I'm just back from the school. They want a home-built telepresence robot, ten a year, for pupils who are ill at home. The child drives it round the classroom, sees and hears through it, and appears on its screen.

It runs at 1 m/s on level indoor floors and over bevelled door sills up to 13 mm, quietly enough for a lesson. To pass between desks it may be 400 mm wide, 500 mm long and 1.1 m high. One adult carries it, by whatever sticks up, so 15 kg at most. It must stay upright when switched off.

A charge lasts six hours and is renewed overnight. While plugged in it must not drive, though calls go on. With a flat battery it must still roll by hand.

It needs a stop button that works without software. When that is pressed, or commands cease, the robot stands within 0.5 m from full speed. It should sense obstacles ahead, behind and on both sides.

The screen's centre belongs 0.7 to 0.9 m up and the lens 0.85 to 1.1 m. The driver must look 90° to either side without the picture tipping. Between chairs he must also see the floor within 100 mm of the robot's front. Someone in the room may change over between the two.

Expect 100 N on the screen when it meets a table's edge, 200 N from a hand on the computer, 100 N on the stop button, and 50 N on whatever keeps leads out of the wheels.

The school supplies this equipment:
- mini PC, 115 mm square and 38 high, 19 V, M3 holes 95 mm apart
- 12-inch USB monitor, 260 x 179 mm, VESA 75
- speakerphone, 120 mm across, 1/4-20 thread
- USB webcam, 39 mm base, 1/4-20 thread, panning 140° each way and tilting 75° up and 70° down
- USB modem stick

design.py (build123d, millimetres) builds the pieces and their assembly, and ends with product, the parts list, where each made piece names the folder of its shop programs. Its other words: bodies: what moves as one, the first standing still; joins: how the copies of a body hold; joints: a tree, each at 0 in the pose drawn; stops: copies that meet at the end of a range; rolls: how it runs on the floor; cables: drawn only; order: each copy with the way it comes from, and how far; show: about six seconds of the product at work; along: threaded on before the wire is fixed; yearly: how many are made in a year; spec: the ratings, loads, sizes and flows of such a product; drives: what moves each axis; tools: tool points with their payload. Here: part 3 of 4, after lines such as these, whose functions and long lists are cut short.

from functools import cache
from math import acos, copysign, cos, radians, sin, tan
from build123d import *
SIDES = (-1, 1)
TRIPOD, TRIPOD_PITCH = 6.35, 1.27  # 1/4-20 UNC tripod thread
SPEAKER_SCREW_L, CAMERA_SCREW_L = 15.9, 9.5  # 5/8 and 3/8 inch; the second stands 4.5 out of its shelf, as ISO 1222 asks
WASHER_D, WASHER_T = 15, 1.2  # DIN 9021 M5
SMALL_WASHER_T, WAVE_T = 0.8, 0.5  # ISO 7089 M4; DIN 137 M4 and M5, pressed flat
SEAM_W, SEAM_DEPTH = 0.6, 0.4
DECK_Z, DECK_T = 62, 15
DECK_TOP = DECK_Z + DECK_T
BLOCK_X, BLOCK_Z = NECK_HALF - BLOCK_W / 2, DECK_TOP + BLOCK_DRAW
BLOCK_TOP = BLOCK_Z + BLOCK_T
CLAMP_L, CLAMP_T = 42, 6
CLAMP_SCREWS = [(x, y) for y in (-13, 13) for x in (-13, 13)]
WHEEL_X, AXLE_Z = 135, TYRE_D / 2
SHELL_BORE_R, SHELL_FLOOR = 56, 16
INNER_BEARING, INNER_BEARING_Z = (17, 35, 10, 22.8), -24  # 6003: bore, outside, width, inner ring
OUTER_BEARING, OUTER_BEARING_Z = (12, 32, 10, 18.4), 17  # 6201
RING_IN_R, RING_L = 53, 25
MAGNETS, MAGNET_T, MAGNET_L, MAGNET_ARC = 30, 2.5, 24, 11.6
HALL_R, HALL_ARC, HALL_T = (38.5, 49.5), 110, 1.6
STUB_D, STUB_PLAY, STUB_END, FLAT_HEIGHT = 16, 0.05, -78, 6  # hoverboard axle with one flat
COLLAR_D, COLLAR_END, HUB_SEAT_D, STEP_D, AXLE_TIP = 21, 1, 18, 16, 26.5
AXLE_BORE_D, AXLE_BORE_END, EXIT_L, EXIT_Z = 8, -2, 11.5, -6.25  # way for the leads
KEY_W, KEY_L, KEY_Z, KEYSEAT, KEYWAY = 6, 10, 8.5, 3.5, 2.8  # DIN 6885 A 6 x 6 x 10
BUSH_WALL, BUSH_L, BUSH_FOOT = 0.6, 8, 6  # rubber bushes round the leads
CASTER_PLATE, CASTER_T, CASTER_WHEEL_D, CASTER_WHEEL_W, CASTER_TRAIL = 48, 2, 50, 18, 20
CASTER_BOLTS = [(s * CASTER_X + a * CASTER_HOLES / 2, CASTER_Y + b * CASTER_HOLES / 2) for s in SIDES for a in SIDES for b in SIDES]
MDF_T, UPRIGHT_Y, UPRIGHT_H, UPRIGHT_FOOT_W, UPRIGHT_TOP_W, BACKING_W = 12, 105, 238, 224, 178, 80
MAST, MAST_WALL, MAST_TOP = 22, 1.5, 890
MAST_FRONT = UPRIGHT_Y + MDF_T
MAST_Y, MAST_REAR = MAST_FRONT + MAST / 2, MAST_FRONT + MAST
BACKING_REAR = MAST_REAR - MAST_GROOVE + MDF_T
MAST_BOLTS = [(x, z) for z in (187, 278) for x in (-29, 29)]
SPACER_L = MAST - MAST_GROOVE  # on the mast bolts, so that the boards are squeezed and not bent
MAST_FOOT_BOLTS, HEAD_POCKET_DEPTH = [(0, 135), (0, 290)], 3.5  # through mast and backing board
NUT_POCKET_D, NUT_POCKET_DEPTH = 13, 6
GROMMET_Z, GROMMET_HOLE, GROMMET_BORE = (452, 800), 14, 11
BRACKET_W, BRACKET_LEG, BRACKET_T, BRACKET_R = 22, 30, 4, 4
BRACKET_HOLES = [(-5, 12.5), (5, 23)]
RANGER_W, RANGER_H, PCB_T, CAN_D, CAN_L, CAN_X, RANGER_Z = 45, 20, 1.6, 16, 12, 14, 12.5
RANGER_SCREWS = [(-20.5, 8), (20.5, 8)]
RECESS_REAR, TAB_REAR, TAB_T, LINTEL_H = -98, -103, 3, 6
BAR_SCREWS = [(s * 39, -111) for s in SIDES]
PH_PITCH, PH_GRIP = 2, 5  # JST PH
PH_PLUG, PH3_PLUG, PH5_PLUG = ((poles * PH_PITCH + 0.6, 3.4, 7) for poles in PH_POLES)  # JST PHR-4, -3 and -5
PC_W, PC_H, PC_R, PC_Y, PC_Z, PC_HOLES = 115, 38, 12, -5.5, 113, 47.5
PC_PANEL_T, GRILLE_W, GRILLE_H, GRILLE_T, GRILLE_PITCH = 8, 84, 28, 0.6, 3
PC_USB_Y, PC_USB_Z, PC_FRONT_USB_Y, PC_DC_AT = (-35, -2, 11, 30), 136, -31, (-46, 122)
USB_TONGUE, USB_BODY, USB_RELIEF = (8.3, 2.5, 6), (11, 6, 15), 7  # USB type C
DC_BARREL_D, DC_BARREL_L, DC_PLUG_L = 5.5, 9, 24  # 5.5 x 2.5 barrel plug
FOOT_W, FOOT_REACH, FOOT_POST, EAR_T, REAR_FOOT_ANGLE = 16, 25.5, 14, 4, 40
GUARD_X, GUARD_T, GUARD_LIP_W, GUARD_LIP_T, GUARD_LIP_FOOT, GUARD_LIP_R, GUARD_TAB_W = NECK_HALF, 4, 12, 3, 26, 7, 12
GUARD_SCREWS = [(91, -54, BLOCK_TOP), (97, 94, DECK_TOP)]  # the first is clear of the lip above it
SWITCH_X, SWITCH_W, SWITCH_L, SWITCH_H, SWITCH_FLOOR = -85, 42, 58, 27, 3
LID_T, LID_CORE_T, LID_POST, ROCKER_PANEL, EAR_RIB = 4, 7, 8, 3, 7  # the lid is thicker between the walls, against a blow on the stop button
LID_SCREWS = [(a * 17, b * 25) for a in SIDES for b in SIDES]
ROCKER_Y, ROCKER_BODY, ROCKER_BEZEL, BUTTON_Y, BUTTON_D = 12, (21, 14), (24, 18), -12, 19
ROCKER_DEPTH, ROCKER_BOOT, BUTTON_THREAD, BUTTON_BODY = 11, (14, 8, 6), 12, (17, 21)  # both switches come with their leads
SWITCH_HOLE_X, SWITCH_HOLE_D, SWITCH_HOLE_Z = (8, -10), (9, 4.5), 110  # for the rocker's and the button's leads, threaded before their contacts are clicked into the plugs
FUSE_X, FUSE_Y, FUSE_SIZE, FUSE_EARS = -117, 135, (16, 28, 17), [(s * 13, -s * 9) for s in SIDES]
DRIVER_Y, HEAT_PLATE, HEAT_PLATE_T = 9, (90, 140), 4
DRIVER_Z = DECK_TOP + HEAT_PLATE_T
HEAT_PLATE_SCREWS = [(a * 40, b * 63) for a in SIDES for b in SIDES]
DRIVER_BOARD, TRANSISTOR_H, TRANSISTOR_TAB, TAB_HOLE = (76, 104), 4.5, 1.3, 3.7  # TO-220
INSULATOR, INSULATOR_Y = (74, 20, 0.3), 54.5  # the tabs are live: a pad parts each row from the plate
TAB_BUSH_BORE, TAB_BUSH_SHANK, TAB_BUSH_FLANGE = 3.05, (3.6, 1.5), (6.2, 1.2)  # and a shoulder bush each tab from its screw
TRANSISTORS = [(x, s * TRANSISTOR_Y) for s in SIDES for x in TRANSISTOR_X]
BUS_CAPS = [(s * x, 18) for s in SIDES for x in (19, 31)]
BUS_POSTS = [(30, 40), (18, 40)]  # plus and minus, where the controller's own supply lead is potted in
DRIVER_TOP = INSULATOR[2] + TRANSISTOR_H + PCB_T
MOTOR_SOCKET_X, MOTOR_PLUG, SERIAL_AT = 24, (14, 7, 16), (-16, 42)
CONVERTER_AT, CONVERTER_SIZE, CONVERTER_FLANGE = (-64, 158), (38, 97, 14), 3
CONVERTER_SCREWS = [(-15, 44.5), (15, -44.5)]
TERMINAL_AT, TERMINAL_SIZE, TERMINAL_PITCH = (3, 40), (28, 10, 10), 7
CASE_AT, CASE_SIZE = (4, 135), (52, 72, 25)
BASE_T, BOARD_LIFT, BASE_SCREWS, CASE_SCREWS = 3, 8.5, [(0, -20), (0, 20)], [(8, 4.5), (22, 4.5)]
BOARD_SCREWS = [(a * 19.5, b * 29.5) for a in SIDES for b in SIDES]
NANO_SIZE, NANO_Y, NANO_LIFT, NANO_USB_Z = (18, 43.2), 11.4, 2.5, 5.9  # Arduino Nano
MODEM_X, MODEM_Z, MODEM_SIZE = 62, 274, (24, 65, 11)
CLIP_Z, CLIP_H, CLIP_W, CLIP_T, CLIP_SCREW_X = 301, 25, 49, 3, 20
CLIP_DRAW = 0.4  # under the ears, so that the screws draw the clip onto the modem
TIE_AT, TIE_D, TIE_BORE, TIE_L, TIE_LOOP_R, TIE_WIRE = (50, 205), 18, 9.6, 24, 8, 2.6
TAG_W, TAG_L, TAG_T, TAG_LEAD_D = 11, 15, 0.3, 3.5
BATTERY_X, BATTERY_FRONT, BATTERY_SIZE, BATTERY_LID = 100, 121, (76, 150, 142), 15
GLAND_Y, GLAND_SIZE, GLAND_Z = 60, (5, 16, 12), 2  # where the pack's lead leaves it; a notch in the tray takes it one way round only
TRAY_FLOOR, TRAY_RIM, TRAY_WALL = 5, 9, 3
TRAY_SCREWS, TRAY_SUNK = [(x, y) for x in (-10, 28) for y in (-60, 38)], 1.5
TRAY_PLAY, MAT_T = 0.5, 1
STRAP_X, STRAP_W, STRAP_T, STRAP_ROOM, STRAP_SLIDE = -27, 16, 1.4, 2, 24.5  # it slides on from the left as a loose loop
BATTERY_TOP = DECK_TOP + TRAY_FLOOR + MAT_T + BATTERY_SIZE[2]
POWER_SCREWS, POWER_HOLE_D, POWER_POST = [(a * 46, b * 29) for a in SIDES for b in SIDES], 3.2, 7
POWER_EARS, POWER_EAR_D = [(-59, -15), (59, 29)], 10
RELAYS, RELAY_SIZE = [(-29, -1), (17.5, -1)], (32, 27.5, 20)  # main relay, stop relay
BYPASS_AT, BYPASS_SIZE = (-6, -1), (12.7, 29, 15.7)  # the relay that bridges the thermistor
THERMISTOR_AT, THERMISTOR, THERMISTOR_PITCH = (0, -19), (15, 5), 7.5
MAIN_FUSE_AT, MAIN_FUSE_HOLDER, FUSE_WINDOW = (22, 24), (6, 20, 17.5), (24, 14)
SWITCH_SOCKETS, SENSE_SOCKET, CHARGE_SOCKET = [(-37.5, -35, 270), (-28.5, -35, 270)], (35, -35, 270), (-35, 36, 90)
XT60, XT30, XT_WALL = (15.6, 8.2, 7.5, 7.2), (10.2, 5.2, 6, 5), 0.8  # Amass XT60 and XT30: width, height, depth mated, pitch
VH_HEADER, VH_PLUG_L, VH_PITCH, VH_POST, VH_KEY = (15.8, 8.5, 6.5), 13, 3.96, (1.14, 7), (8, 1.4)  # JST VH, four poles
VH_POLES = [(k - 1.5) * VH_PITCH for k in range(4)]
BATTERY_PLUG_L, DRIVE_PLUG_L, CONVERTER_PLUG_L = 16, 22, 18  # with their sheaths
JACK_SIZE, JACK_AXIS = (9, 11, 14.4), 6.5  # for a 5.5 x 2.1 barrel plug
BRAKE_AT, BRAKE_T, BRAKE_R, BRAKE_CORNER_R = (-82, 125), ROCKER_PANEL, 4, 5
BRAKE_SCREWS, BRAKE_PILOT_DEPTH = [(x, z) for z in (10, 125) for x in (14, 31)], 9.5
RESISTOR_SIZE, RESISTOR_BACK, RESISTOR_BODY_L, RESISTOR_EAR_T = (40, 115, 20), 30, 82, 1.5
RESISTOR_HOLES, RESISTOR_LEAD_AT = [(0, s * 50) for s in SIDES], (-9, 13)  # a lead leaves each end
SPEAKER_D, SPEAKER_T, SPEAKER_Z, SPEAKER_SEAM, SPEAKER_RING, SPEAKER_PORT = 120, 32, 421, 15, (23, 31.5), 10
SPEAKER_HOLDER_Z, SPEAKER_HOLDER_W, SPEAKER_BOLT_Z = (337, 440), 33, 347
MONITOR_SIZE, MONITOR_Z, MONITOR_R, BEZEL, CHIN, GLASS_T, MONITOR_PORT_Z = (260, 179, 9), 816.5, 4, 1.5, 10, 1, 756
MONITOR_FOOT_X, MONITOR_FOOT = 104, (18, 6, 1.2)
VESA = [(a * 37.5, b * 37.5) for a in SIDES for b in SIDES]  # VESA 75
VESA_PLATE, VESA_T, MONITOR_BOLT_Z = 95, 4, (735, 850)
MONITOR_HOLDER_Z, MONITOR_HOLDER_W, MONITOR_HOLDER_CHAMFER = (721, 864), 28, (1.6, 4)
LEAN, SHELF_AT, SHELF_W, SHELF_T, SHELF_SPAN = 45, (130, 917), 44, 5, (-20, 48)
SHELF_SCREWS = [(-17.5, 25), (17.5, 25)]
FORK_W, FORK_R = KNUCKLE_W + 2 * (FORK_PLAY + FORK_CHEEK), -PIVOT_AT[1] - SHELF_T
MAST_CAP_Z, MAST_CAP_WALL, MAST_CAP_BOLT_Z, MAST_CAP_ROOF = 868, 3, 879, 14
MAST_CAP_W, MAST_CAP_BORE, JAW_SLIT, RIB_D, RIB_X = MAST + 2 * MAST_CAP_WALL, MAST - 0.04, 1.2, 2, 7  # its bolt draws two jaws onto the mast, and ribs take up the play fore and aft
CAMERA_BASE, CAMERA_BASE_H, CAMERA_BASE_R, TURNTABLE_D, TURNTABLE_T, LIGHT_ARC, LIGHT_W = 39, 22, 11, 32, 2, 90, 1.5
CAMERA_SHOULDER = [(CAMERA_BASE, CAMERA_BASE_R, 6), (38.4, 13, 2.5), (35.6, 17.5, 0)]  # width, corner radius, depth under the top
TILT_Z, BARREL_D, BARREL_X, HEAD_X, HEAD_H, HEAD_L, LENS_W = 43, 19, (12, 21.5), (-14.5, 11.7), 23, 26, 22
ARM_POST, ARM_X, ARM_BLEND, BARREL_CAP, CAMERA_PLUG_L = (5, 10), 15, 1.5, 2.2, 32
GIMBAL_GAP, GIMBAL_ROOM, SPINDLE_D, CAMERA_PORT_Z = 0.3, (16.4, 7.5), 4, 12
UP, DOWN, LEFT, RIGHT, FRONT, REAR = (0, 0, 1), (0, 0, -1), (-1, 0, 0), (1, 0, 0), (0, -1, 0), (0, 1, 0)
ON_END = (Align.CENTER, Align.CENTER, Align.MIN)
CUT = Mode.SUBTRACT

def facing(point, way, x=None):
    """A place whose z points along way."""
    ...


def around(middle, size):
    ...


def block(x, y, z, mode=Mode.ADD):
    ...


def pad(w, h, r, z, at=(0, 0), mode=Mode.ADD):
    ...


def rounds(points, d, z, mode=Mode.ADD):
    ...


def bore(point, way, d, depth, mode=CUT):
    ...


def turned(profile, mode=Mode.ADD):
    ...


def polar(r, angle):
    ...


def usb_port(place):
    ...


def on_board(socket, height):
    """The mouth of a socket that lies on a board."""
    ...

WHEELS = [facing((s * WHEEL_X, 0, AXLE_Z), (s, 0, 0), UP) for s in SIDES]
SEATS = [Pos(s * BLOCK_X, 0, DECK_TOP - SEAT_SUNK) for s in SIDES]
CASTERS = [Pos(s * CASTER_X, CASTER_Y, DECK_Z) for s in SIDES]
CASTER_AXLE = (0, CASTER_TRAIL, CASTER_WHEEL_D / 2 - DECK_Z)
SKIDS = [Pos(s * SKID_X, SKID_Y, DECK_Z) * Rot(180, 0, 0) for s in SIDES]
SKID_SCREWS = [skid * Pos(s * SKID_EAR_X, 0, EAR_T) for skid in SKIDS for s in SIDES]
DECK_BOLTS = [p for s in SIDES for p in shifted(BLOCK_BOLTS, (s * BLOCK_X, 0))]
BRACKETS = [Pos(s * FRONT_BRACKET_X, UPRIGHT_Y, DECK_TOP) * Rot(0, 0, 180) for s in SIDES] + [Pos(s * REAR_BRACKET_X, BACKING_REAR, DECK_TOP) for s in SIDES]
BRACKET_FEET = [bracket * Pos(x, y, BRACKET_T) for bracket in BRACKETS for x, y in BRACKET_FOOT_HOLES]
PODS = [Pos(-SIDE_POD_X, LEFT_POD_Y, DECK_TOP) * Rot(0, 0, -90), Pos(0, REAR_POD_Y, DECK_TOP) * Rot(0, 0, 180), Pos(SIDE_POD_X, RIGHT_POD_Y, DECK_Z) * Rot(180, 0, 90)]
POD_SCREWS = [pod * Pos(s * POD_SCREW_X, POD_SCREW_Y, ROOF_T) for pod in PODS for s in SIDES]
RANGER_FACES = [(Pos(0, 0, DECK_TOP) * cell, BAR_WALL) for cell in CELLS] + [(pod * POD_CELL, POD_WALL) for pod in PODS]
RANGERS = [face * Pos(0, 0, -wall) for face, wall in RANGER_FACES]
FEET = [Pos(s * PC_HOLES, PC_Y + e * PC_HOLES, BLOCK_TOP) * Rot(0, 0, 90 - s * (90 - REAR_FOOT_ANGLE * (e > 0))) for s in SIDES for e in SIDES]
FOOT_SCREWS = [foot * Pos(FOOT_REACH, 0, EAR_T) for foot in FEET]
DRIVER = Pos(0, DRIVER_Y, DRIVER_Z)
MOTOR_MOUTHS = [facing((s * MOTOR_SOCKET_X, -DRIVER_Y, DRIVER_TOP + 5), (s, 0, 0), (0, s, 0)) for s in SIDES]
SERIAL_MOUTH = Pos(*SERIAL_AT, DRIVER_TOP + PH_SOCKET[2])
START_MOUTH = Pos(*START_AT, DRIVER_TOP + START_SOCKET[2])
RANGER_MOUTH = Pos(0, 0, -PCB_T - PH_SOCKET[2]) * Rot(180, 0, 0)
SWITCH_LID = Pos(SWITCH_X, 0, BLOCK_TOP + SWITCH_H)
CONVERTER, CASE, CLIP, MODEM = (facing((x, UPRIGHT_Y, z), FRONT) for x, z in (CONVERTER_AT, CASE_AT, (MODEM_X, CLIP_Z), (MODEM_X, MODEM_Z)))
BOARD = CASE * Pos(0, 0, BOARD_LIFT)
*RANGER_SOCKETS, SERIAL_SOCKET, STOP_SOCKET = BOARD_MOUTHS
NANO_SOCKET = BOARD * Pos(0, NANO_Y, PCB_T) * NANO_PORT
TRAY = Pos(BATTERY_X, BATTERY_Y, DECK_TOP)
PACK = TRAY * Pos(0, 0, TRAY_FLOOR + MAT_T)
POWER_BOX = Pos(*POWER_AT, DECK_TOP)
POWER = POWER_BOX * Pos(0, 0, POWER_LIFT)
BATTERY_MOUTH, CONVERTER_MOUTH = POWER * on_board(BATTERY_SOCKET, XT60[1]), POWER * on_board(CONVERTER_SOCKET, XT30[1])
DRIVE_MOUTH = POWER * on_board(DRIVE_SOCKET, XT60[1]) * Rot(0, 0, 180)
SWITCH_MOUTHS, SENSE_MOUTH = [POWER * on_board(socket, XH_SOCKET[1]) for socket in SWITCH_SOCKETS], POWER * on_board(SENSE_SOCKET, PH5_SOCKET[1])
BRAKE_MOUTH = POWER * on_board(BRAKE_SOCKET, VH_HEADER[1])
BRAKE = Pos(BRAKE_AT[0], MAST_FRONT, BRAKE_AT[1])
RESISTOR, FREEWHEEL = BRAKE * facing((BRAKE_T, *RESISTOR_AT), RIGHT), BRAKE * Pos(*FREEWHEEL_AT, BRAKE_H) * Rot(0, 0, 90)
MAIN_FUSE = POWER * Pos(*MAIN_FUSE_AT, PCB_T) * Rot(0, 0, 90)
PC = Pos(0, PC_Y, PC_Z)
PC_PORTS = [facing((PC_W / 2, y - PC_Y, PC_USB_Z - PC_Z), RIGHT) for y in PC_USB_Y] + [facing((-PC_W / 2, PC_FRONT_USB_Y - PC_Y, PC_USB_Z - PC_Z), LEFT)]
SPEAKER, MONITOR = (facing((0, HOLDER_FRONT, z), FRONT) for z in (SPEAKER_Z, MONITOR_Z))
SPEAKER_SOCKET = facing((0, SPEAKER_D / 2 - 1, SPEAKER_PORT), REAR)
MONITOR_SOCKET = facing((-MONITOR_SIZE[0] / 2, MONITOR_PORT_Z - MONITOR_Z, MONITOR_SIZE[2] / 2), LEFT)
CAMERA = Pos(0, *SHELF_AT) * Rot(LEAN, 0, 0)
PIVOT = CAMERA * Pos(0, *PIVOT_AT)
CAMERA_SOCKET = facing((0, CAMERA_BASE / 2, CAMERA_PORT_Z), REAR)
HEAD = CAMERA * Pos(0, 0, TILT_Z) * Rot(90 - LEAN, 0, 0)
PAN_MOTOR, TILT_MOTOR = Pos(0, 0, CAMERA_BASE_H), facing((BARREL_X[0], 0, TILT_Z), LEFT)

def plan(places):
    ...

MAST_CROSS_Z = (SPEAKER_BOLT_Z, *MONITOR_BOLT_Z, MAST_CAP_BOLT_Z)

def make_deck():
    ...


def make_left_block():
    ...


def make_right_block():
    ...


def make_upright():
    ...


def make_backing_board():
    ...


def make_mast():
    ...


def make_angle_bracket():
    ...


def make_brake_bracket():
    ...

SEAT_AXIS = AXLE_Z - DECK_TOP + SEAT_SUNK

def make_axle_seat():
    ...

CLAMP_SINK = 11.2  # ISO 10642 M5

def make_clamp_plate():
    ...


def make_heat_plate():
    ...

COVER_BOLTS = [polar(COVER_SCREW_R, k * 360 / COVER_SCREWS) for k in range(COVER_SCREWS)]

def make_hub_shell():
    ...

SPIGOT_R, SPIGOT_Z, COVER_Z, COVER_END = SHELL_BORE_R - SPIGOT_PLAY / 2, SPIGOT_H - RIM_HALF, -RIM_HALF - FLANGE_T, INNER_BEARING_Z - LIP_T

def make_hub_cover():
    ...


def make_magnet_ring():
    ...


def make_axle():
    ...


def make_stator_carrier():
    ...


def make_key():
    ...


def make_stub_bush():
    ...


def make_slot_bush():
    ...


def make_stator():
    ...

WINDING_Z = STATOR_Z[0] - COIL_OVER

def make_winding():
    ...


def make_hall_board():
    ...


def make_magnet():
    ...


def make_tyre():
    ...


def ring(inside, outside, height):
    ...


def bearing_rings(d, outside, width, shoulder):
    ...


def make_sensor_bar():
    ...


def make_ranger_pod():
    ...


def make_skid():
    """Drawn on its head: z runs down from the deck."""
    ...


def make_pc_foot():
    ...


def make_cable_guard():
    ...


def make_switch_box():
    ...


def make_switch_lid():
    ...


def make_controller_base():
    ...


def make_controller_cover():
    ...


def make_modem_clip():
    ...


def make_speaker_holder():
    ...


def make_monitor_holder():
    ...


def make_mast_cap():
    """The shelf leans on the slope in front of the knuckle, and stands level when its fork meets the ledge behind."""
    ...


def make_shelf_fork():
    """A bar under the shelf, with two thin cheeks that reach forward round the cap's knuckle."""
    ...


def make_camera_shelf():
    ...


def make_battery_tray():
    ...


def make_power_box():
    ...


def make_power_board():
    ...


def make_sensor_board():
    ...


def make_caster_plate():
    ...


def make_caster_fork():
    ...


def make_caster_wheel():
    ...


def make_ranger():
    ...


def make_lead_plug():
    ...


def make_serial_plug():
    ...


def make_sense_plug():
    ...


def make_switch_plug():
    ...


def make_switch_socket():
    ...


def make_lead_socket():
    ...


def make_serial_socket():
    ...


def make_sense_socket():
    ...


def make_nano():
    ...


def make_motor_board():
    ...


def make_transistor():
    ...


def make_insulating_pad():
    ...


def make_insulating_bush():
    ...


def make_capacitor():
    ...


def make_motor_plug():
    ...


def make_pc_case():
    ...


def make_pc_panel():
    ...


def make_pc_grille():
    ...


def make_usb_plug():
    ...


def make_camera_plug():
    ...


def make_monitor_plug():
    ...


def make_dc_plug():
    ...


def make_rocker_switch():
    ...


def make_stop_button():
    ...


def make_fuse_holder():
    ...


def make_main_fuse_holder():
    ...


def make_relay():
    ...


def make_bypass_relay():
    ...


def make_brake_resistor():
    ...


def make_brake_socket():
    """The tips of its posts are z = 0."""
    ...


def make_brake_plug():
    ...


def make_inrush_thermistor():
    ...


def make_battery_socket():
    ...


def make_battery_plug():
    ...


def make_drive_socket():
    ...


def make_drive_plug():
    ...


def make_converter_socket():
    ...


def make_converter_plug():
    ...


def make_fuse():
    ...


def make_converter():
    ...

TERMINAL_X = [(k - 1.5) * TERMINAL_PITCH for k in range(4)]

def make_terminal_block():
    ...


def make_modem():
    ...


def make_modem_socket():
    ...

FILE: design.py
def make_cable_tie():
    with BuildPart() as tie:
        add(ring(TIE_BORE, TIE_D, TIE_L))
        with Locations(facing((TIE_D / 2 + TIE_LOOP_R + 0.3, 0, TIE_L - 1), FRONT)):
            Torus(TIE_LOOP_R, TIE_WIRE / 2)
        bore((TIE_D / 2 - 1, 0, 3), RIGHT, TIE_WIRE, 12, Mode.ADD)
    return tie.part


def make_cable_tag():
    with BuildPart() as tag:
        rounds([(0, 0)], TAG_LEAD_D + 2 * TAG_T, around(0, TAG_L))
        block(around(0, TAG_W), around(0, 2 * TAG_T), around(0, TAG_L))
        rounds([(0, 0)], TAG_LEAD_D, around(0, TAG_L), CUT)
    return tag.part


def make_battery():
    w, length, height = BATTERY_SIZE
    with BuildPart() as battery:
        pad(w, length, 2, (0, height))
        fillet(battery.edges().group_by(Axis.Z)[-1], 1)
        with BuildSketch(Plane.XY.offset(height - BATTERY_LID)):
            Rectangle(w + 2, length + 2)
            RectangleRounded(w - 1.2, length - 1.2, 1.4, mode=CUT)
        extrude(amount=1, mode=CUT)  # the lid's seam
        block((-w / 2 - GLAND_SIZE[0], -w / 2), around(GLAND_Y, GLAND_SIZE[1]), (GLAND_Z, GLAND_Z + GLAND_SIZE[2]))
    return battery.part


def make_battery_mat():
    with BuildPart() as mat:
        pad(*BATTERY_SIZE[:2], 2, (0, MAT_T))
    return mat.part


def make_strap():
    length, height = BATTERY_SIZE[1], BATTERY_TOP - DECK_TOP - STRAP_ROOM
    with BuildPart() as strap:
        with BuildSketch(Plane.YZ.offset(-STRAP_W / 2)):
            with Locations((0, STRAP_ROOM + height / 2)):
                RectangleRounded(length + 2 * STRAP_T, height + 2 * STRAP_T, STRAP_T)
                Rectangle(length, height, mode=CUT)
        extrude(amount=STRAP_W)
    return strap.part


def make_charge_socket():
    w, height, length = JACK_SIZE
    with BuildPart() as jack:
        block(around(0, w), (-JACK_AXIS, height - JACK_AXIS), (-length, 0))
        turned([(3.15, 0), (3.15, -9), (1, -9), (1, -1.5), (0, -1.5), (0, 0)], CUT)
    return jack.part


def make_speaker_body():
    r = SPEAKER_D / 2
    with BuildPart() as body:
        Cylinder(r, SPEAKER_SEAM, align=ON_END)
        fillet(body.edges().sort_by(Axis.Z)[0], 6)
        rounds([(0, 0)], TRIPOD, (0, 9), CUT)
        with Locations(SPEAKER_SOCKET):
            Box(USB_BODY[0] + 1, USB_BODY[1] + 1, 3, align=ON_END, mode=CUT)
        usb_port(SPEAKER_SOCKET)
    return body.part


def make_speaker_grille():
    r, (inner, outer), dish = SPEAKER_D / 2 - 0.5, SPEAKER_RING, SPEAKER_T - 3
    with BuildPart() as grille:
        with BuildSketch(Plane.XZ):
            with BuildLine():
                Polyline((outer, dish), (outer, dish - 2), (inner, dish - 2), (inner, dish), (0, dish), (0, SPEAKER_SEAM), (r, SPEAKER_SEAM))
                Spline((r, SPEAKER_SEAM), (r - 4, SPEAKER_T - 4.5), (r - 14, SPEAKER_T), (outer, dish), tangents=[(0, 1), (-1, -0.2)])
            make_face()
        revolve(axis=Axis.Z)
    return grille.part


def make_speaker_ring():
    with BuildPart() as keys:
        add(ring(2 * SPEAKER_RING[0], 2 * SPEAKER_RING[1], 2.6))
        chamfer(keys.edges().group_by(Axis.Z)[-1], 0.5)
        rounds([polar(sum(SPEAKER_RING) / 2, 22.5 + 45 * k) for k in range(8)], 3, (2.3, 2.6), CUT)  # touch keys
    return keys.part


SCREEN = (MONITOR_SIZE[0] - 2 * BEZEL, MONITOR_SIZE[1] - BEZEL - CHIN, MONITOR_R - BEZEL)


def make_monitor():
    w, height, depth = MONITOR_SIZE
    with BuildPart() as monitor:
        pad(w, height, MONITOR_R, (0, depth))
        chamfer(monitor.edges().group_by(Axis.Z)[0], 1.5)
        pad(*SCREEN, (depth - GLASS_T, depth), (0, (CHIN - BEZEL) / 2), CUT)
        rounds(VESA, 4, (0, 6), CUT)  # M4
        usb_port(MONITOR_SOCKET)
    return monitor.part


def make_monitor_foot():
    with BuildPart() as foot:
        pad(*MONITOR_FOOT[:2], 2, (0, MONITOR_FOOT[2]))
    return foot.part


def make_screen():
    with BuildPart() as screen:
        pad(*SCREEN, (0, GLASS_T))
    return screen.part


def gimbal_housing(place):
    """The room of a gimbal motor under a face, with the tube that carries its stator and bearing."""
    d, depth = GIMBAL_ROOM
    with Locations(place), Locations((0, 0, -depth)):
        Cylinder(d / 2, depth, align=ON_END, mode=CUT)
        Cylinder(4.25, depth - 1, align=ON_END)
        Cylinder(2.5, depth, align=ON_END, mode=CUT)
    with Locations(place), Locations((0, 0, -depth + 1.5)):
        Cylinder(3.5, depth, align=ON_END, mode=CUT)


def gimbal_spindle(place):
    with Locations(place), Locations((0, 0, 1 - GIMBAL_ROOM[1])):
        Cylinder(SPINDLE_D / 2 - 0.03, GIMBAL_ROOM[1], align=ON_END)


def make_camera_light():
    with BuildPart() as light:
        with BuildSketch(Plane.XZ.rotated((0, 0, -90 - LIGHT_ARC / 2))):
            with Locations((TURNTABLE_D / 2, CAMERA_BASE_H - 1)):
                Rectangle(LIGHT_W, 1.1, align=Align.MIN)
        revolve(axis=Axis.Z, revolution_arc=LIGHT_ARC)
    return light.part


def make_camera_base():
    light = make_camera_light()
    with BuildPart() as base:
        pad(CAMERA_BASE, CAMERA_BASE, CAMERA_BASE_R, (0, CAMERA_BASE_H - CAMERA_SHOULDER[0][2]))
        fillet(base.edges().group_by(Axis.Z)[0], 1)
        for w, r, depth in CAMERA_SHOULDER:
            with BuildSketch(Plane.XY.offset(CAMERA_BASE_H - depth)):
                RectangleRounded(w, w, r)
        loft()
        add(light, mode=CUT)
        gimbal_housing(PAN_MOTOR)
        rounds([(0, 0)], TRIPOD, (0, 7), CUT)
        usb_port(CAMERA_SOCKET)
    return base.part


def make_camera_arm():
    z = CAMERA_BASE_H + GIMBAL_GAP
    top, inside = z + TURNTABLE_T, ARM_X - ARM_POST[0] / 2
    with BuildPart() as arm:
        bore((BARREL_X[0], 0, TILT_Z), RIGHT, BARREL_D, BARREL_X[1] - BARREL_X[0], Mode.ADD)
        fillet(arm.edges().filter_by(GeomType.CIRCLE).sort_by(Axis.X)[-1], 1.5)
        with Locations(facing((BARREL_X[1] - BARREL_CAP, 0, TILT_Z), RIGHT)):
            Torus(BARREL_D / 2, SEAM_W / 2, mode=CUT)  # the end cap's seam
        rounds([(0, 0)], TURNTABLE_D, (z, top))
        pad(*ARM_POST, 2, (z + 1, TILT_Z), (ARM_X, 0))
        with BuildSketch(Plane.XZ):
            with Locations((inside, top)):
                Rectangle(2 * ARM_BLEND, 2 * ARM_BLEND)
            with Locations((inside - ARM_BLEND, top + ARM_BLEND)):
                Circle(ARM_BLEND, mode=CUT)
        extrude(amount=ARM_POST[1] / 2 - 2, both=True)  # the blend at the post's foot
        gimbal_housing(TILT_MOTOR)
        gimbal_spindle(PAN_MOTOR)
    return arm.part


def make_camera_head():
    with BuildPart() as head:
        pad(HEAD_X[1] - HEAD_X[0], HEAD_H, 5, around(0, HEAD_L), (sum(HEAD_X) / 2, 0))
        fillet(head.edges().group_by(Axis.Z)[0], 4)
        pad(LENS_W, LENS_W - 1, 6, (HEAD_L / 2 - 1, HEAD_L / 2), mode=CUT)
        gimbal_spindle(Pos(0, 0, -TILT_Z) * TILT_MOTOR)
    return head.part


def make_lens_bezel():
    with BuildPart() as bezel:
        pad(LENS_W, LENS_W - 1, 6, (0, 2))
        pad(LENS_W - 2.6, LENS_W - 3.6, 4.7, (0, 2), mode=CUT)
    return bezel.part


def make_lens():
    with BuildPart() as lens:
        pad(LENS_W - 2.6, LENS_W - 3.6, 4.7, (0, 1.6))
        turned([(0, 0.9), (2.5, 0.6), (3.4, 0.6), (3.4, 1), (5, 1), (5, 1.3), (7.2, 1.3), (7.5, 1.6), (0, 1.6)], CUT)
    return lens.part


# ---------------------------------------------------------------- standard parts

def hexagon(across, z, mode=Mode.ADD):
    with BuildSketch(Plane.XY.offset(z[0])) as outline:
        RegularPolygon(across / 2, 6, major_radius=False)
    extrude(outline.sketch, z[1] - z[0], mode=mode)


def shank(d, length):
    return [(0, -length), (0.39 * d, -length), (d / 2, 0.12 * d - length)]


def cross_recess(d, top):
    block(around(0, d), around(0, d / 4), (top - d / 3, top), CUT)
    block(around(0, d / 4), around(0, d), (top - d / 3, top), CUT)


@cache
def button_screw(d, length):
    head, height = {4: (7.6, 2.2), 5: (9.5, 2.75), TRIPOD: (11.1, 3.4)}[d]
    with BuildPart() as screw:
        turned(shank(d, length) + [(d / 2, 0), (head / 2, 0), (head / 2, 0.15 * height), (0.45 * head, 0.4 * height), (0.36 * head, 0.72 * height), (0.22 * head, height), (0, height)])
        hexagon(0.6 * d, (0.4 * height, height), CUT)
    return screw.part


@cache
def pan_screw(d, length, tapping=False):
    head, height = {2: (4, 1.6), 2.2: (4.2, 1.8), 2.9: (5.5, 2.4), 3: (5.6, 2.4)}[d]
    tip = [(0, -length), (0.1 * d, -length), (d / 2, 0.8 * d - length)] if tapping else shank(d, length)
    with BuildPart() as screw:
        turned(tip + [(d / 2, 0), (head / 2, 0), (head / 2, 0.5 * height), (0.32 * head, height), (0, height)])
        cross_recess(d, height)
    return screw.part


@cache
def wood_screw(d, length):
    with BuildPart() as screw:
        turned([(0, -length), (0.1, -length), (d / 2, 1.2 * d - length), (d / 2, -d / 2), (d, 0), (0, 0)])
        cross_recess(d, 0)
    return screw.part


def make_clamp_screw():
    with BuildPart() as screw:
        turned(shank(5, 16) + [(2.5, -3.1), (CLAMP_SINK / 2, 0), (0, 0)])
        hexagon(3, (-2, 0), CUT)
    return screw.part


def make_mast_cap_bolt():
    with BuildPart() as bolt:
        turned(shank(4, 40) + [(2, 0), (3.5, 0), (3.5, 3.6), (3.1, 4), (0, 4)])
        hexagon(3, (1.8, 4), CUT)
    return bolt.part


def make_mast_bolt():
    with BuildPart() as bolt:
        turned(shank(5, 60) + [(2.5, 0), (0, 0)])
        hexagon(8, (0, 3.5))
    return bolt.part


@cache
def nut(d, across, height, insert=0):
    with BuildPart() as part:
        hexagon(across, (0, height))
        if insert:
            rounds([(0, 0)], 0.9 * across, (height, height + insert))
        rounds([(0, 0)], d, (0, height + insert), CUT)
    return part.part


def make_grommet():
    with BuildPart() as grommet:
        r, hole = GROMMET_BORE / 2, GROMMET_HOLE / 2
        turned([(r, 1.5), (hole + 1.5, 1.5), (hole + 2, 0), (hole, 0), (hole, -MAST_WALL), (hole + 1.5, -MAST_WALL), (hole, -MAST_WALL - 1.2), (r, -MAST_WALL - 1.2)])
    return grommet.part


# ---------------------------------------------------------------- assembly

def raised(points, z, way=UP, on=Location()):
    return [on * facing((x, y, z), way) for x, y in points]


def on_upright(points, y, way):
    return [facing((x, y, z), way) for x, z in points]


def across_mast(z, width, way):
    return facing((way[0] * width / 2, MAST_Y, z), way)


MAST_CROSS = list(zip(MAST_CROSS_Z, (SPEAKER_HOLDER_W, MONITOR_HOLDER_W, MONITOR_HOLDER_W, MAST_CAP_W + 2 * SMALL_WASHER_T)))
BOLT_SEATS = [Pos(x, y, BLOCK_TOP + SWITCH_FLOOR * (x < 0 < y)) for x, y in DECK_BOLTS]
BRACKET_BOLTS = [bracket * facing((x, BRACKET_T, z), REAR) for bracket in BRACKETS for x, z in BRACKET_HOLES]
BRACKET_BACKS = [bolt * Pos(0, 0, -BRACKET_T - MDF_T + NUT_POCKET_DEPTH * (k < 4)) * Rot(180, 0, 0) for k, bolt in enumerate(BRACKET_BOLTS)]
MAST_NUT_SEATS = on_upright(MAST_BOLTS, UPRIGHT_Y, FRONT) + on_upright(MAST_FOOT_BOLTS, BACKING_REAR, REAR)
TABS = raised(TRANSISTORS, INSULATOR[2] + TRANSISTOR_TAB, on=DRIVER)
FUSE = Pos(FUSE_X, FUSE_Y, DECK_TOP)
TIE_Y = UPRIGHT_Y - TIE_D / 2 - 4
TAG_LEAD = [(34, 96, 160), (TIE_AT[0] - 2.2, TIE_Y + 2.2, TIE_AT[1] - TIE_L / 2 - 3)]  # the run of the monitor's lead that carries the tag
TAG_RUN = Vector(TAG_LEAD[1]) - Vector(TAG_LEAD[0])
TAG = facing(Vector(TAG_LEAD[0]) + TAG_RUN * 0.6, TAG_RUN, Vector(REAR).cross(TAG_RUN))
ON_WASHER = Pos(0, 0, WASHER_T)
CHEEKS = [PIVOT * facing((s * FORK_W / 2, 0, 0), (s, 0, 0)) for s in SIDES]
GIMBAL_MOTORS = [CAMERA * motor * Pos(0, 0, -GIMBAL_ROOM[1]) for motor in (PAN_MOTOR, TILT_MOTOR)]

if __name__ == "__main__":
    shell, cover, magnet_ring, axle, carrier, key = make_hub_shell(), make_hub_cover(), make_magnet_ring(), make_axle(), make_stator_carrier(), make_key()
    stator, winding, hall_board, magnet, tyre = make_stator(), make_winding(), make_hall_board(), make_magnet(), make_tyre()
    seat, clamp_plate, clamp_screw, bracket, mast_bolt = make_axle_seat(), make_clamp_plate(), make_clamp_screw(), make_angle_bracket(), make_mast_bolt()
    stub_bush, slot_bush, insulator, tab_bush = make_stub_bush(), make_slot_bush(), make_insulating_pad(), make_insulating_bush()
    relay, rocker, switch_socket, switch_plug, fuse, monitor_foot = make_relay(), make_rocker_switch(), make_switch_socket(), make_switch_plug(), make_fuse(), make_monitor_foot()
    caster_plate, caster_fork, caster_wheel, skid = make_caster_plate(), make_caster_fork(), make_caster_wheel(), make_skid()
    ranger, pod, lead_plug, lead_socket, usb_plug = make_ranger(), make_ranger_pod(), make_lead_plug(), make_lead_socket(), make_usb_plug()
    sense_plug, sense_socket = make_sense_plug(), make_sense_socket()
    transistor, capacitor, motor_plug, foot, grille, grommet = make_transistor(), make_capacitor(), make_motor_plug(), make_pc_foot(), make_pc_grille(), make_grommet()
    inner_bearing, outer_bearing = bearing_rings(*INNER_BEARING), bearing_rings(*OUTER_BEARING)
    washer, washer_m4, lock_nut_m5, lock_nut_m4 = ring(5.3, WASHER_D, WASHER_T), ring(4.3, 9, SMALL_WASHER_T), nut(5, 8, 4.7, 1.5), nut(4, 7, 3.2, 1.8)
    short_screw, long_screw = wood_screw(3, 12), wood_screw(3, 16)

    assembly = Compound(children=[
        Pos(0, 0, DECK_Z) * make_deck(),  # Deck-1
        Pos(-BLOCK_X, 0, BLOCK_Z) * make_left_block(),  # Left axle block-1
        Pos(BLOCK_X, 0, BLOCK_Z) * make_right_block(),  # Right axle block-1
        *[place * ON_WASHER * button_screw(5, 50) for place in BOLT_SEATS],  # Block bolt
        *[place * washer for place in BOLT_SEATS + raised(DECK_BOLTS, DECK_Z, DOWN)],  # Block washer
        *[place * lock_nut_m5 for place in raised(DECK_BOLTS, DECK_Z - WASHER_T, DOWN)],  # Block nut
        *[place * seat for place in SEATS],  # Axle seat
        *[place * Pos(0, 0, SEAT_AXIS + FLAT_HEIGHT) * clamp_plate for place in SEATS],  # Clamp plate
        *[place * clamp_screw for s in SEATS for place in raised(CLAMP_SCREWS, SEAT_AXIS + FLAT_HEIGHT + CLAMP_T, on=s)],  # Clamp screw

        *[wheel * axle for wheel in WHEELS],  # Axle
        *[wheel * Pos(HUB_SEAT_D / 2 - KEYSEAT, 0, KEY_Z) * key for wheel in WHEELS],  # Key
        *[wheel * Pos(0, 0, STUB_END) * stub_bush for wheel in WHEELS],  # Stub bush
        *[wheel * Pos(BUSH_FOOT, 0, EXIT_Z) * slot_bush for wheel in WHEELS],  # Slot bush
        *[wheel * carrier for wheel in WHEELS],  # Stator carrier
        *[wheel * stator for wheel in WHEELS],  # Stator
        *[wheel * winding for wheel in WHEELS],  # Winding
        *[wheel * hall_board for wheel in WHEELS],  # Hall board
        *[wheel * shell for wheel in WHEELS],  # Hub shell
        *[wheel * Pos(0, 0, SHELL_FLOOR - RING_L) * magnet_ring for wheel in WHEELS],  # Magnet ring
        *[wheel * Rot(0, 0, k * 360 / MAGNETS) * magnet for wheel in WHEELS for k in range(MAGNETS)],  # Magnet
        *[wheel * Pos(0, 0, OUTER_BEARING_Z) * outer_bearing[0] for wheel in WHEELS],  # Outer bearing inner ring
        *[wheel * Pos(0, 0, OUTER_BEARING_Z) * outer_bearing[1] for wheel in WHEELS],  # Outer bearing outer ring
        *[wheel * Pos(0, 0, INNER_BEARING_Z) * inner_bearing[0] for wheel in WHEELS],  # Inner bearing inner ring
        *[wheel * Pos(0, 0, INNER_BEARING_Z) * inner_bearing[1] for wheel in WHEELS],  # Inner bearing outer ring
        *[wheel * cover for wheel in WHEELS],  # Hub cover
        *[place * button_screw(4, 10) for wheel in WHEELS for place in raised(COVER_BOLTS, COVER_Z, DOWN, wheel)],  # Hub screw
        *[wheel * tyre for wheel in WHEELS],  # Tyre

        *[caster * caster_plate for caster in CASTERS],  # Caster plate
        *[caster * caster_fork for caster in CASTERS],  # Caster fork
        *[caster * facing(CASTER_AXLE, RIGHT) * caster_wheel for caster in CASTERS],  # Caster wheel
        *[place * button_screw(5, 25) for place in raised(CASTER_BOLTS, DECK_TOP + WASHER_T)],  # Caster bolt
        *[place * washer for place in raised(CASTER_BOLTS, DECK_TOP)],  # Caster washer
        *[place * Rot(0, 0, 30) * lock_nut_m5 for place in raised(CASTER_BOLTS, DECK_Z - CASTER_T, DOWN)],  # Caster nut
        *[place * skid for place in SKIDS],  # Skid
        *[place * long_screw for place in SKID_SCREWS],  # Skid screw

        facing((0, MAST_FRONT, DECK_TOP), FRONT) * make_upright(),  # Upright-1
        facing((0, BACKING_REAR, DECK_TOP), FRONT) * make_backing_board(),  # Backing board-1
        Pos(0, MAST_Y, DECK_TOP) * make_mast(),  # Mast-1
        *[place * grommet for place in on_upright([(0, z) for z in GROMMET_Z], MAST_REAR, REAR)],  # Grommet
        *[place * mast_bolt for place in on_upright(MAST_BOLTS, BACKING_REAR + WASHER_T, REAR)],  # Mast bolt
        *[place * ring(5.3, WASHER_D, SPACER_L) for place in on_upright(MAST_BOLTS, MAST_FRONT, REAR)],  # Mast spacer
        *[place * button_screw(5, 40) for place in on_upright(MAST_FOOT_BOLTS, MAST_FRONT, FRONT)],  # Mast foot bolt
        *[place * washer for place in on_upright(MAST_BOLTS, BACKING_REAR, REAR) + MAST_NUT_SEATS],  # Mast washer
        *[place * ON_WASHER * ring(5.3, 10, WAVE_T) for place in MAST_NUT_SEATS],  # Mast wave washer
        *[place * Pos(0, 0, WASHER_T + WAVE_T) * nut(5, 8, 4.7) for place in MAST_NUT_SEATS],  # Mast nut
        *[place * bracket for place in BRACKETS],  # Angle bracket
        *[place * button_screw(4, 16) for place in BRACKET_BOLTS[:4]],  # Upright bolt
        *[place * button_screw(4, 25) for place in BRACKET_BOLTS[4:]],  # Backing bolt
        *[place * washer_m4 for place in BRACKET_BACKS],  # Bracket washer
        *[place * Pos(0, 0, SMALL_WASHER_T) * nut(4, 7, 3.2) for place in BRACKET_BACKS],  # Bracket nut
        *[place * button_screw(5, 30) for place in BRACKET_FEET],  # Deck bolt
        *[place * washer for place in raised(plan(BRACKET_FEET), DECK_Z, DOWN)],  # Deck washer
        *[place * lock_nut_m5 for place in raised(plan(BRACKET_FEET), DECK_Z - WASHER_T, DOWN)],  # Deck nut

        Pos(0, DRIVER_Y, DECK_TOP) * make_heat_plate(),  # Heat plate-1
        *[place * long_screw for place in raised(HEAT_PLATE_SCREWS, 0, on=DRIVER)],  # Heat plate screw
        *[DRIVER * Rot(0, 0, turn) * insulator for turn in (180, 0)],  # Insulating pad
        DRIVER * make_motor_board(),  # Motor board-1
        *[DRIVER * Pos(x, y, INSULATOR[2]) * Rot(0, 0, 180 * (y < 0)) * transistor for x, y in TRANSISTORS],  # Transistor
        *[place * capacitor for place in raised(BUS_CAPS, DRIVER_TOP, on=DRIVER)],  # Bus capacitor
        *[place * tab_bush for place in TABS],  # Insulating bush
        *[place * Pos(0, 0, TAB_BUSH_FLANGE[1]) * pan_screw(3, 6) for place in TABS],  # Transistor screw
        *[DRIVER * mouth * motor_plug for mouth in MOTOR_MOUTHS],  # Motor plug

        Pos(0, 0, DECK_TOP) * make_sensor_bar(),  # Sensor bar-1
        *[place * short_screw for place in raised(BAR_SCREWS, DECK_TOP + TAB_T)],  # Bar screw
        *[place * pod for place in PODS],  # Ranger pod
        *[place * short_screw for place in POD_SCREWS],  # Pod screw
        *[place * ranger for place in RANGERS],  # Ranger

        *[place * pan_screw(2, 12) for face, wall in RANGER_FACES[:3] for place in raised(RANGER_SCREWS, 0, on=face)],  # Front ranger screw
        *[place * pan_screw(2, 10) for face, wall in RANGER_FACES[3:] for place in raised(RANGER_SCREWS, 0, on=face)],  # Rear ranger screw
        *[place * Rot(0, 0, 30) * nut(2, 4, 1.6) for r in RANGERS for place in raised(RANGER_SCREWS, -PCB_T, DOWN, r)],  # Ranger nut
        *[place * lead_plug for place in [r * RANGER_MOUTH for r in RANGERS] + RANGER_SOCKETS + [DRIVER * SERIAL_MOUTH]],  # Lead plug
        SERIAL_SOCKET * make_serial_plug(),  # Serial plug-1
        *[place * sense_plug for place in (STOP_SOCKET, SENSE_MOUTH)],  # Sense plug

        CASE * make_controller_base(),  # Controller base-1
        *[place * short_screw for place in raised(BASE_SCREWS, BASE_T, on=CASE)],  # Base screw
        BOARD * make_sensor_board(),  # Sensor board-1
        BOARD * Pos(0, NANO_Y, PCB_T) * make_nano(),  # Nano module-1
        *[place * lead_socket for place in RANGER_SOCKETS],  # Lead socket
        SERIAL_SOCKET * make_serial_socket(),  # Serial socket-1
        *[place * sense_socket for place in (STOP_SOCKET, SENSE_MOUTH)],  # Sense socket
        *[place * pan_screw(2.2, 6.5, True) for place in raised(BOARD_SCREWS, PCB_T, on=BOARD)],  # Board screw
        CASE * make_controller_cover(),  # Controller cover-1
        *[CASE * facing((CASE_SIZE[0] / 2, y, z), RIGHT) * pan_screw(2.2, 6.5, True) for y, z in CASE_SCREWS],  # Cover screw

        CONVERTER * make_converter(),  # Converter-1
        CONVERTER * Pos(*TERMINAL_AT, CONVERTER_FLANGE) * make_terminal_block(),  # Terminal block-1
        *[place * short_screw for place in raised(CONVERTER_SCREWS, CONVERTER_FLANGE, on=CONVERTER)],  # Converter screw
        MODEM * make_modem(),  # Modem-1
        MODEM * facing((0, 0, MODEM_SIZE[2] / 2), FRONT) * make_modem_socket(),  # Modem socket-1
        CLIP * make_modem_clip(),  # Modem clip-1
        *[CLIP * Pos(s * CLIP_SCREW_X, 0, CLIP_DRAW + CLIP_T) * short_screw for s in SIDES],  # Clip screw
        Pos(TIE_AT[0], TIE_Y, TIE_AT[1] - TIE_L / 2) * make_cable_tie(),  # Cable tie-1
        TAG * make_cable_tag(),  # Cable tag-1

        Pos(SWITCH_X, 0, BLOCK_TOP) * make_switch_box(),  # Switch box-1
        SWITCH_LID * make_switch_lid(),  # Switch lid-1
        *[place * pan_screw(2.2, 9.5, True) for place in raised(LID_SCREWS, 0, on=SWITCH_LID)],  # Lid screw
        SWITCH_LID * Pos(0, ROCKER_Y) * rocker,  # Main switch-1
        SWITCH_LID * Pos(0, BUTTON_Y) * make_stop_button(),  # Stop button-1
        SWITCH_LID * Pos(0, BUTTON_Y, -LID_CORE_T - 3) * nut(BUTTON_D, 22, 3),  # Button nut-1
        FUSE * make_fuse_holder(),  # Fuse holder-1
        FUSE * Pos(0, 0, FUSE_SIZE[2]) * fuse,  # Fuse-1
        *[place * long_screw for place in raised(FUSE_EARS, EAR_T, on=FUSE)],  # Fuse screw

        POWER_BOX * make_power_box(),  # Power box-1
        *[place * long_screw for place in raised(POWER_EARS, EAR_T, on=POWER_BOX)],  # Power box screw
        POWER * make_power_board(),  # Power board-1
        *[place * pan_screw(2.9, 9.5, True) for place in raised(POWER_SCREWS, 0, DOWN, POWER)],  # Power board screw
        *[place * relay for place in raised(RELAYS, PCB_T, on=POWER)],  # Relay
        POWER * Pos(*BYPASS_AT, PCB_T) * make_bypass_relay(),  # Bypass relay-1
        POWER * Pos(*THERMISTOR_AT, PCB_T) * Rot(0, 0, 90) * make_inrush_thermistor(),  # Inrush thermistor-1
        MAIN_FUSE * make_main_fuse_holder(),  # Main fuse holder-1
        MAIN_FUSE * Pos(0, 0, MAIN_FUSE_HOLDER[2]) * fuse,  # Main fuse-1
        BATTERY_MOUTH * make_battery_socket(),  # Battery socket-1
        BATTERY_MOUTH * make_battery_plug(),  # Battery plug-1
        DRIVE_MOUTH * make_drive_socket(),  # Drive socket-1
        DRIVE_MOUTH * make_drive_plug(),  # Drive plug-1
        CONVERTER_MOUTH * make_converter_socket(),  # Converter socket-1
        CONVERTER_MOUTH * make_converter_plug(),  # Converter plug-1
        *[mouth * switch_socket for mouth in SWITCH_MOUTHS],  # Switch socket
        *[mouth * switch_plug for mouth in SWITCH_MOUTHS + [DRIVER * START_MOUTH]],  # Switch plug
        POWER * on_board(CHARGE_SOCKET, 2 * JACK_AXIS) * make_charge_socket(),  # Charge socket-1
        BRAKE_MOUTH * make_brake_socket(),  # Brake socket-1
        BRAKE_MOUTH * make_brake_plug(),  # Brake plug-1

        BRAKE * make_brake_bracket(),  # Brake bracket-1
        *[BRAKE * place * short_screw for place in on_upright(BRAKE_SCREWS, BRAKE_T, REAR)],  # Brake screw
        RESISTOR * make_brake_resistor(),  # Brake resistor-1
        *[place * button_screw(4, 12) for place in raised(RESISTOR_HOLES, RESISTOR_EAR_T, on=RESISTOR)],  # Resistor bolt
        *[place * lock_nut_m4 for place in raised(RESISTOR_HOLES, -BRAKE_T, DOWN, RESISTOR)],  # Resistor nut
        FREEWHEEL * rocker,  # Freewheel switch-1

        PC * make_pc_case(),  # PC case-1
        PC * make_pc_panel(),  # PC panel-1
        *[PC * facing((0, s * (PC_W / 2 - GRILLE_T), PC_H / 2 - 1), (0, s, 0)) * grille for s in SIDES],  # PC grille
        *[place * foot for place in FEET],  # PC foot
        *[place * facing((0, 0, PC_Z - BLOCK_TOP - EAR_T), DOWN) * pan_screw(3, 8) for place in FEET],  # PC screw
        *[place * long_screw for place in FOOT_SCREWS],  # Foot screw
        *[place * usb_plug for place in (PC * PC_PORTS[0], PC * PC_PORTS[4], NANO_SOCKET)],  # USB plug
        *[place * usb_plug for place in [PC * port for port in PC_PORTS[1:4]] + [SPEAKER * SPEAKER_SOCKET]],  # Metal USB plug
        facing((PC_W / 2, *PC_DC_AT), RIGHT) * make_dc_plug(),  # Power plug-1
        Pos(GUARD_X, 0, BLOCK_TOP) * make_cable_guard(),  # Cable guard-1
        *[Pos(x, y, z + EAR_T) * long_screw for x, y, z in GUARD_SCREWS],  # Guard screw

        TRAY * make_battery_tray(),  # Battery tray-1
        *[place * long_screw for place in raised(TRAY_SCREWS, TRAY_FLOOR - TRAY_SUNK, on=TRAY)],  # Tray screw
        TRAY * Pos(0, 0, TRAY_FLOOR) * make_battery_mat(),  # Battery mat-1
        PACK * make_battery(),  # Battery-1
        TRAY * Pos(STRAP_X, 0) * make_strap(),  # Battery strap-1

        SPEAKER * make_speaker_holder(),  # Speaker holder-1
        SPEAKER * make_speaker_body(),  # Speakerphone-1
        SPEAKER * make_speaker_grille(),  # Speaker grille-1
        SPEAKER * Pos(0, 0, SPEAKER_T - 5) * make_speaker_ring(),  # Speaker keys-1
        facing((0, MAST_FRONT + MAST_WALL, SPEAKER_Z), REAR) * button_screw(TRIPOD, SPEAKER_SCREW_L),  # Speaker screw-1
        across_mast(*MAST_CROSS[0], LEFT) * button_screw(4, 40),  # Speaker holder bolt-1
        *[across_mast(*cross, LEFT) * button_screw(4, 35) for cross in MAST_CROSS[1:3]],  # Monitor holder bolt
        across_mast(*MAST_CROSS[3], LEFT) * make_mast_cap_bolt(),  # Mast cap bolt-1
        *[across_mast(MAST_CAP_BOLT_Z, MAST_CAP_W, way) * washer_m4 for way in (LEFT, RIGHT)],  # Mast cap washer
        *[across_mast(*cross, RIGHT) * lock_nut_m4 for cross in MAST_CROSS],  # Holder nut
        MONITOR * make_monitor_holder(),  # Monitor holder-1
        MONITOR * make_monitor(),  # Monitor-1
        MONITOR * Pos(0, (CHIN - BEZEL) / 2, MONITOR_SIZE[2] - GLASS_T) * make_screen(),  # Screen-1
        *[MONITOR * facing((s * MONITOR_FOOT_X, -MONITOR_SIZE[1] / 2, MONITOR_SIZE[2] / 2 + 0.5), FRONT) * monitor_foot for s in SIDES],  # Monitor foot
        MONITOR * MONITOR_SOCKET * make_monitor_plug(),  # Monitor plug-1
        *[place * button_screw(4, 8) for place in raised(VESA, -VESA_T, DOWN, MONITOR)],  # Monitor screw

        Pos(0, MAST_Y, MAST_TOP) * make_mast_cap(),  # Mast cap-1
        CAMERA * make_shelf_fork(),  # Shelf fork-1
        *[cheek * washer_m4 for cheek in CHEEKS],  # Pivot washer
        CHEEKS[0] * Pos(0, 0, SMALL_WASHER_T) * button_screw(4, 35),  # Pivot bolt-1
        CHEEKS[1] * Pos(0, 0, SMALL_WASHER_T) * ring(4.3, 9, WAVE_T),  # Pivot wave washer-1
        CHEEKS[1] * Pos(0, 0, SMALL_WASHER_T + WAVE_T) * lock_nut_m4,  # Pivot nut-1
        CAMERA * make_camera_shelf(),  # Camera shelf-1
        *[place * pan_screw(2.9, 13, True) for place in raised(SHELF_SCREWS, 0, on=CAMERA)],  # Shelf screw
        CAMERA * facing((0, 0, -SHELF_T), DOWN) * button_screw(TRIPOD, CAMERA_SCREW_L),  # Camera screw-1
        CAMERA * make_camera_base(),  # Camera base-1
        CAMERA * make_camera_light(),  # Camera light-1
        CAMERA * make_camera_arm(),  # Camera arm-1
        HEAD * make_camera_head(),  # Camera head-1
        HEAD * Pos(0, 0, HEAD_L / 2 - 1) * make_lens_bezel(),  # Lens bezel-1
        HEAD * Pos(0, 0, HEAD_L / 2 - 1) * make_lens(),  # Lens-1
        *[motor * Pos(0, 0, 1.5) * ring(8.5, 12.6, 4) for motor in GIMBAL_MOTORS],  # Gimbal stator
        *[motor * Pos(0, 0, 1.5) * ring(13.2, 15.8, GIMBAL_ROOM[1] + GIMBAL_GAP - 1.5) for motor in GIMBAL_MOTORS],  # Gimbal rotor
        *[motor * Pos(0, 0, 1.5) * ring(SPINDLE_D, 7, 5) for motor in GIMBAL_MOTORS],  # Gimbal bearing
        CAMERA * CAMERA_SOCKET * make_camera_plug(),  # Camera plug-1
    ])


# ---------------------------------------------------------------- leads

def spot(place, *point):
    return tuple(round(v, 2) for v in (place * Pos(*(point or (0, 0, 0)))).position)


def lead(d, colour, *corners):
    """A lead along straight runs, each corner rounded to a little over three diameters."""
    points = [Vector(*c) for c in corners]
    ways = [(b - a).normalized() for a, b in zip(points, points[1:])]
    through = [(points[0], ways[0])]
    for point, before, after in zip(points[1:], ways, ways[1:]):
        run = 3.1 * d * tan(acos(min(before.dot(after), 1)) / 2)
        middle = (before + after).normalized()
        bulge = (after - before).normalized() * (3.1 * d / middle.dot(before) - 3.1 * d)
        through += [(point - before * run, before)] + [(point + bulge, middle)] * (before.dot(after) < 0.5) + [(point + after * run, after)]
    through.append((points[-1], ways[-1]))
    return {"d": d, "finish": colour + " plastic", "through": [["frame", [round(v, 2) for v in p], [round(v, 3) for v in way]] for p, way in through]}


def ending_on(body, cable):
    """The lead's end and its last bend move with that body."""
    fixed, moving = cable["through"][:-3], cable["through"][-3:]
    return {**cable, "through": fixed + [[body, point, way] for _, point, way in moving]}


def motor_leads(s):
    """Three phases and the Hall lead: from the plug through the axle's bore and its slot to the stator."""
    level, face = DRIVER_Z + DRIVER_TOP + 5, WHEEL_X + WINDING_Z - 1.35
    return [lead(2.4, colour, (s * (MOTOR_SOCKET_X + MOTOR_PLUG[2] / 2), y, level + z), (s * 41, y, level + z), (s * 52, y, AXLE_Z + z), (s * (WHEEL_X - z), y, AXLE_Z + z),
                 (s * face, y * (spread + 1) / 2, AXLE_Z + 21.5 - 3 * z), (s * face, y * spread, AXLE_Z + end))
            for colour, y, z, spread, end in (("yellow", -1.3, -1.3, 3.4, 35), ("blue", 1.3, -1.3, 3.4, 35), ("green", -1.3, 1.3, 1, 35), ("black", 1.3, 1.3, 1, HALL_R[0]))]


def plug_end(mouth, run=0):
    return spot(mouth, 0, 0, PH_PLUG[2] - PH_GRIP + run)


def ranger_lead(k, colour, start, middle, end):
    mouth, socket = RANGERS[k] * RANGER_MOUTH, RANGER_SOCKETS[k]
    return lead(2.4, colour, plug_end(mouth), plug_end(mouth, start), *middle, plug_end(socket, end), plug_end(socket))


def usb_end(port, run=0):
    return spot(port, 0, 0, USB_BODY[2] + USB_RELIEF + run)


def pc_lead(k, d, colour, run, *corners):
    return lead(d, colour, usb_end(PC * PC_PORTS[k]), usb_end(PC * PC_PORTS[k], run), *corners)


def tied(a, b):
    return [(TIE_AT[0] + a * 2.2, TIE_Y + b * 2.2, TIE_AT[1] + e * (TIE_L / 2 + 7)) for e in SIDES]


def up_the_mast(x):
    return [(x, y, z) for z, ys in zip(GROMMET_Z, ((162, MAST_Y - 5), (MAST_Y - 5, 162))) for y in ys]


def terminal_lead(k, colour, y, x, top, *corners):
    entry = spot(CONVERTER * Pos(*TERMINAL_AT, CONVERTER_FLANGE), TERMINAL_X[k], TERMINAL_SIZE[1] / 2 - 3, 4)
    return lead(1.8, colour, entry, (entry[0], entry[1], top), (x, y, top), *corners)


def switch_leads(k, colours, *corners):
    """A switch's two leads, one over the other, with a loop of slack in the box so that the lid lifts."""
    plug = [plug_end(SWITCH_MOUTHS[k], run) for run in (9, 0)]
    return [lead(1.4, colour, *[(x, y, z + s * 0.85) for x, y, z in (*corners, *plug)]) for s, colour in zip(SIDES, colours)]


def post(k, run=0):
    return spot(DRIVER * Pos(*BUS_POSTS[k], DRIVER_TOP + 6), 0, 4 + run, 0)


def xt_end(mouth, size, length, pole, run=0):
    return spot(mouth, -pole * size[3] / 2, 0, length + run)


def battery_lead(pole, colour):
    x, y, z = spot(PACK, -(BATTERY_SIZE[0] + GLAND_SIZE[0]) / 2, GLAND_Y - pole * XT60[3] / 2, GLAND_Z + GLAND_SIZE[2])
    bend, end = (xt_end(BATTERY_MOUTH, XT60, BATTERY_PLUG_L, pole, run) for run in (11, 0))
    return lead(3, colour, (x, y, z), (x, y, z + 30), (*bend[:2], z + 30), bend, end)


def drive_lead(pole, colour, run, turn):
    start, bend = (xt_end(DRIVE_MOUTH, XT60, DRIVE_PLUG_L, pole, r) for r in (0, run))
    return lead(3, colour, start, bend, (bend[0], 150, 83), (bend[0], turn, 83), post(pole < 0, 22), post(pole < 0))


def converter_end(pole):
    return [xt_end(CONVERTER_MOUTH, XT30, CONVERTER_PLUG_L, pole, run) for run in (9, 0)]


def freewheel_end(tab):
    return [spot(FREEWHEEL, (tab - 1.5) * 3, 0, -ROCKER_DEPTH - ROCKER_BOOT[2] - run) for run in (0, 7)]


def resistor_end(end):
    return [spot(RESISTOR, RESISTOR_LEAD_AT[0], end * (RESISTOR_BODY_L / 2 + run), RESISTOR_LEAD_AT[1]) for run in (0, 12)]


def brake_end(pole, rise):
    end, bend = (spot(BRAKE_MOUTH, VH_POLES[pole], 0, VH_PLUG_L - VH_POST[1] + run) for run in (0, 8))
    return [(*bend[:2], rise), bend, end]


def freewheel_lead(d, colour, tab, pole, rise):
    """From the switch down past the resistor to the brake plug."""
    start = freewheel_end(tab)
    x, y, z = start[1]
    return lead(d, colour, *start, (x + 11, y, z - 14), (x + 11, y, rise + 22), *brake_end(pole, rise))


PLUS, MINUS = 1, -1
DC_END = [(PC_W / 2 + DC_PLUG_L + run, PC_DC_AT[0], PC_DC_AT[1] + z) for z in (1, -1) for run in (10, 0)]
ROCKER_END = spot(SWITCH_LID, 0, ROCKER_Y + ROCKER_BOOT[1] / 2, -ROCKER_DEPTH - ROCKER_BOOT[2] / 2)
BUTTON_END = spot(SWITCH_LID, 0, BUTTON_Y + BUTTON_BODY[0] / 2, 2.5 - BUTTON_BODY[1])
ROCKER_OUT, BUTTON_OUT = ([(SWITCH_X + x, y, SWITCH_HOLE_Z) for y in (-22, turn)] for x, turn in zip(SWITCH_HOLE_X, (-35.5, -41)))
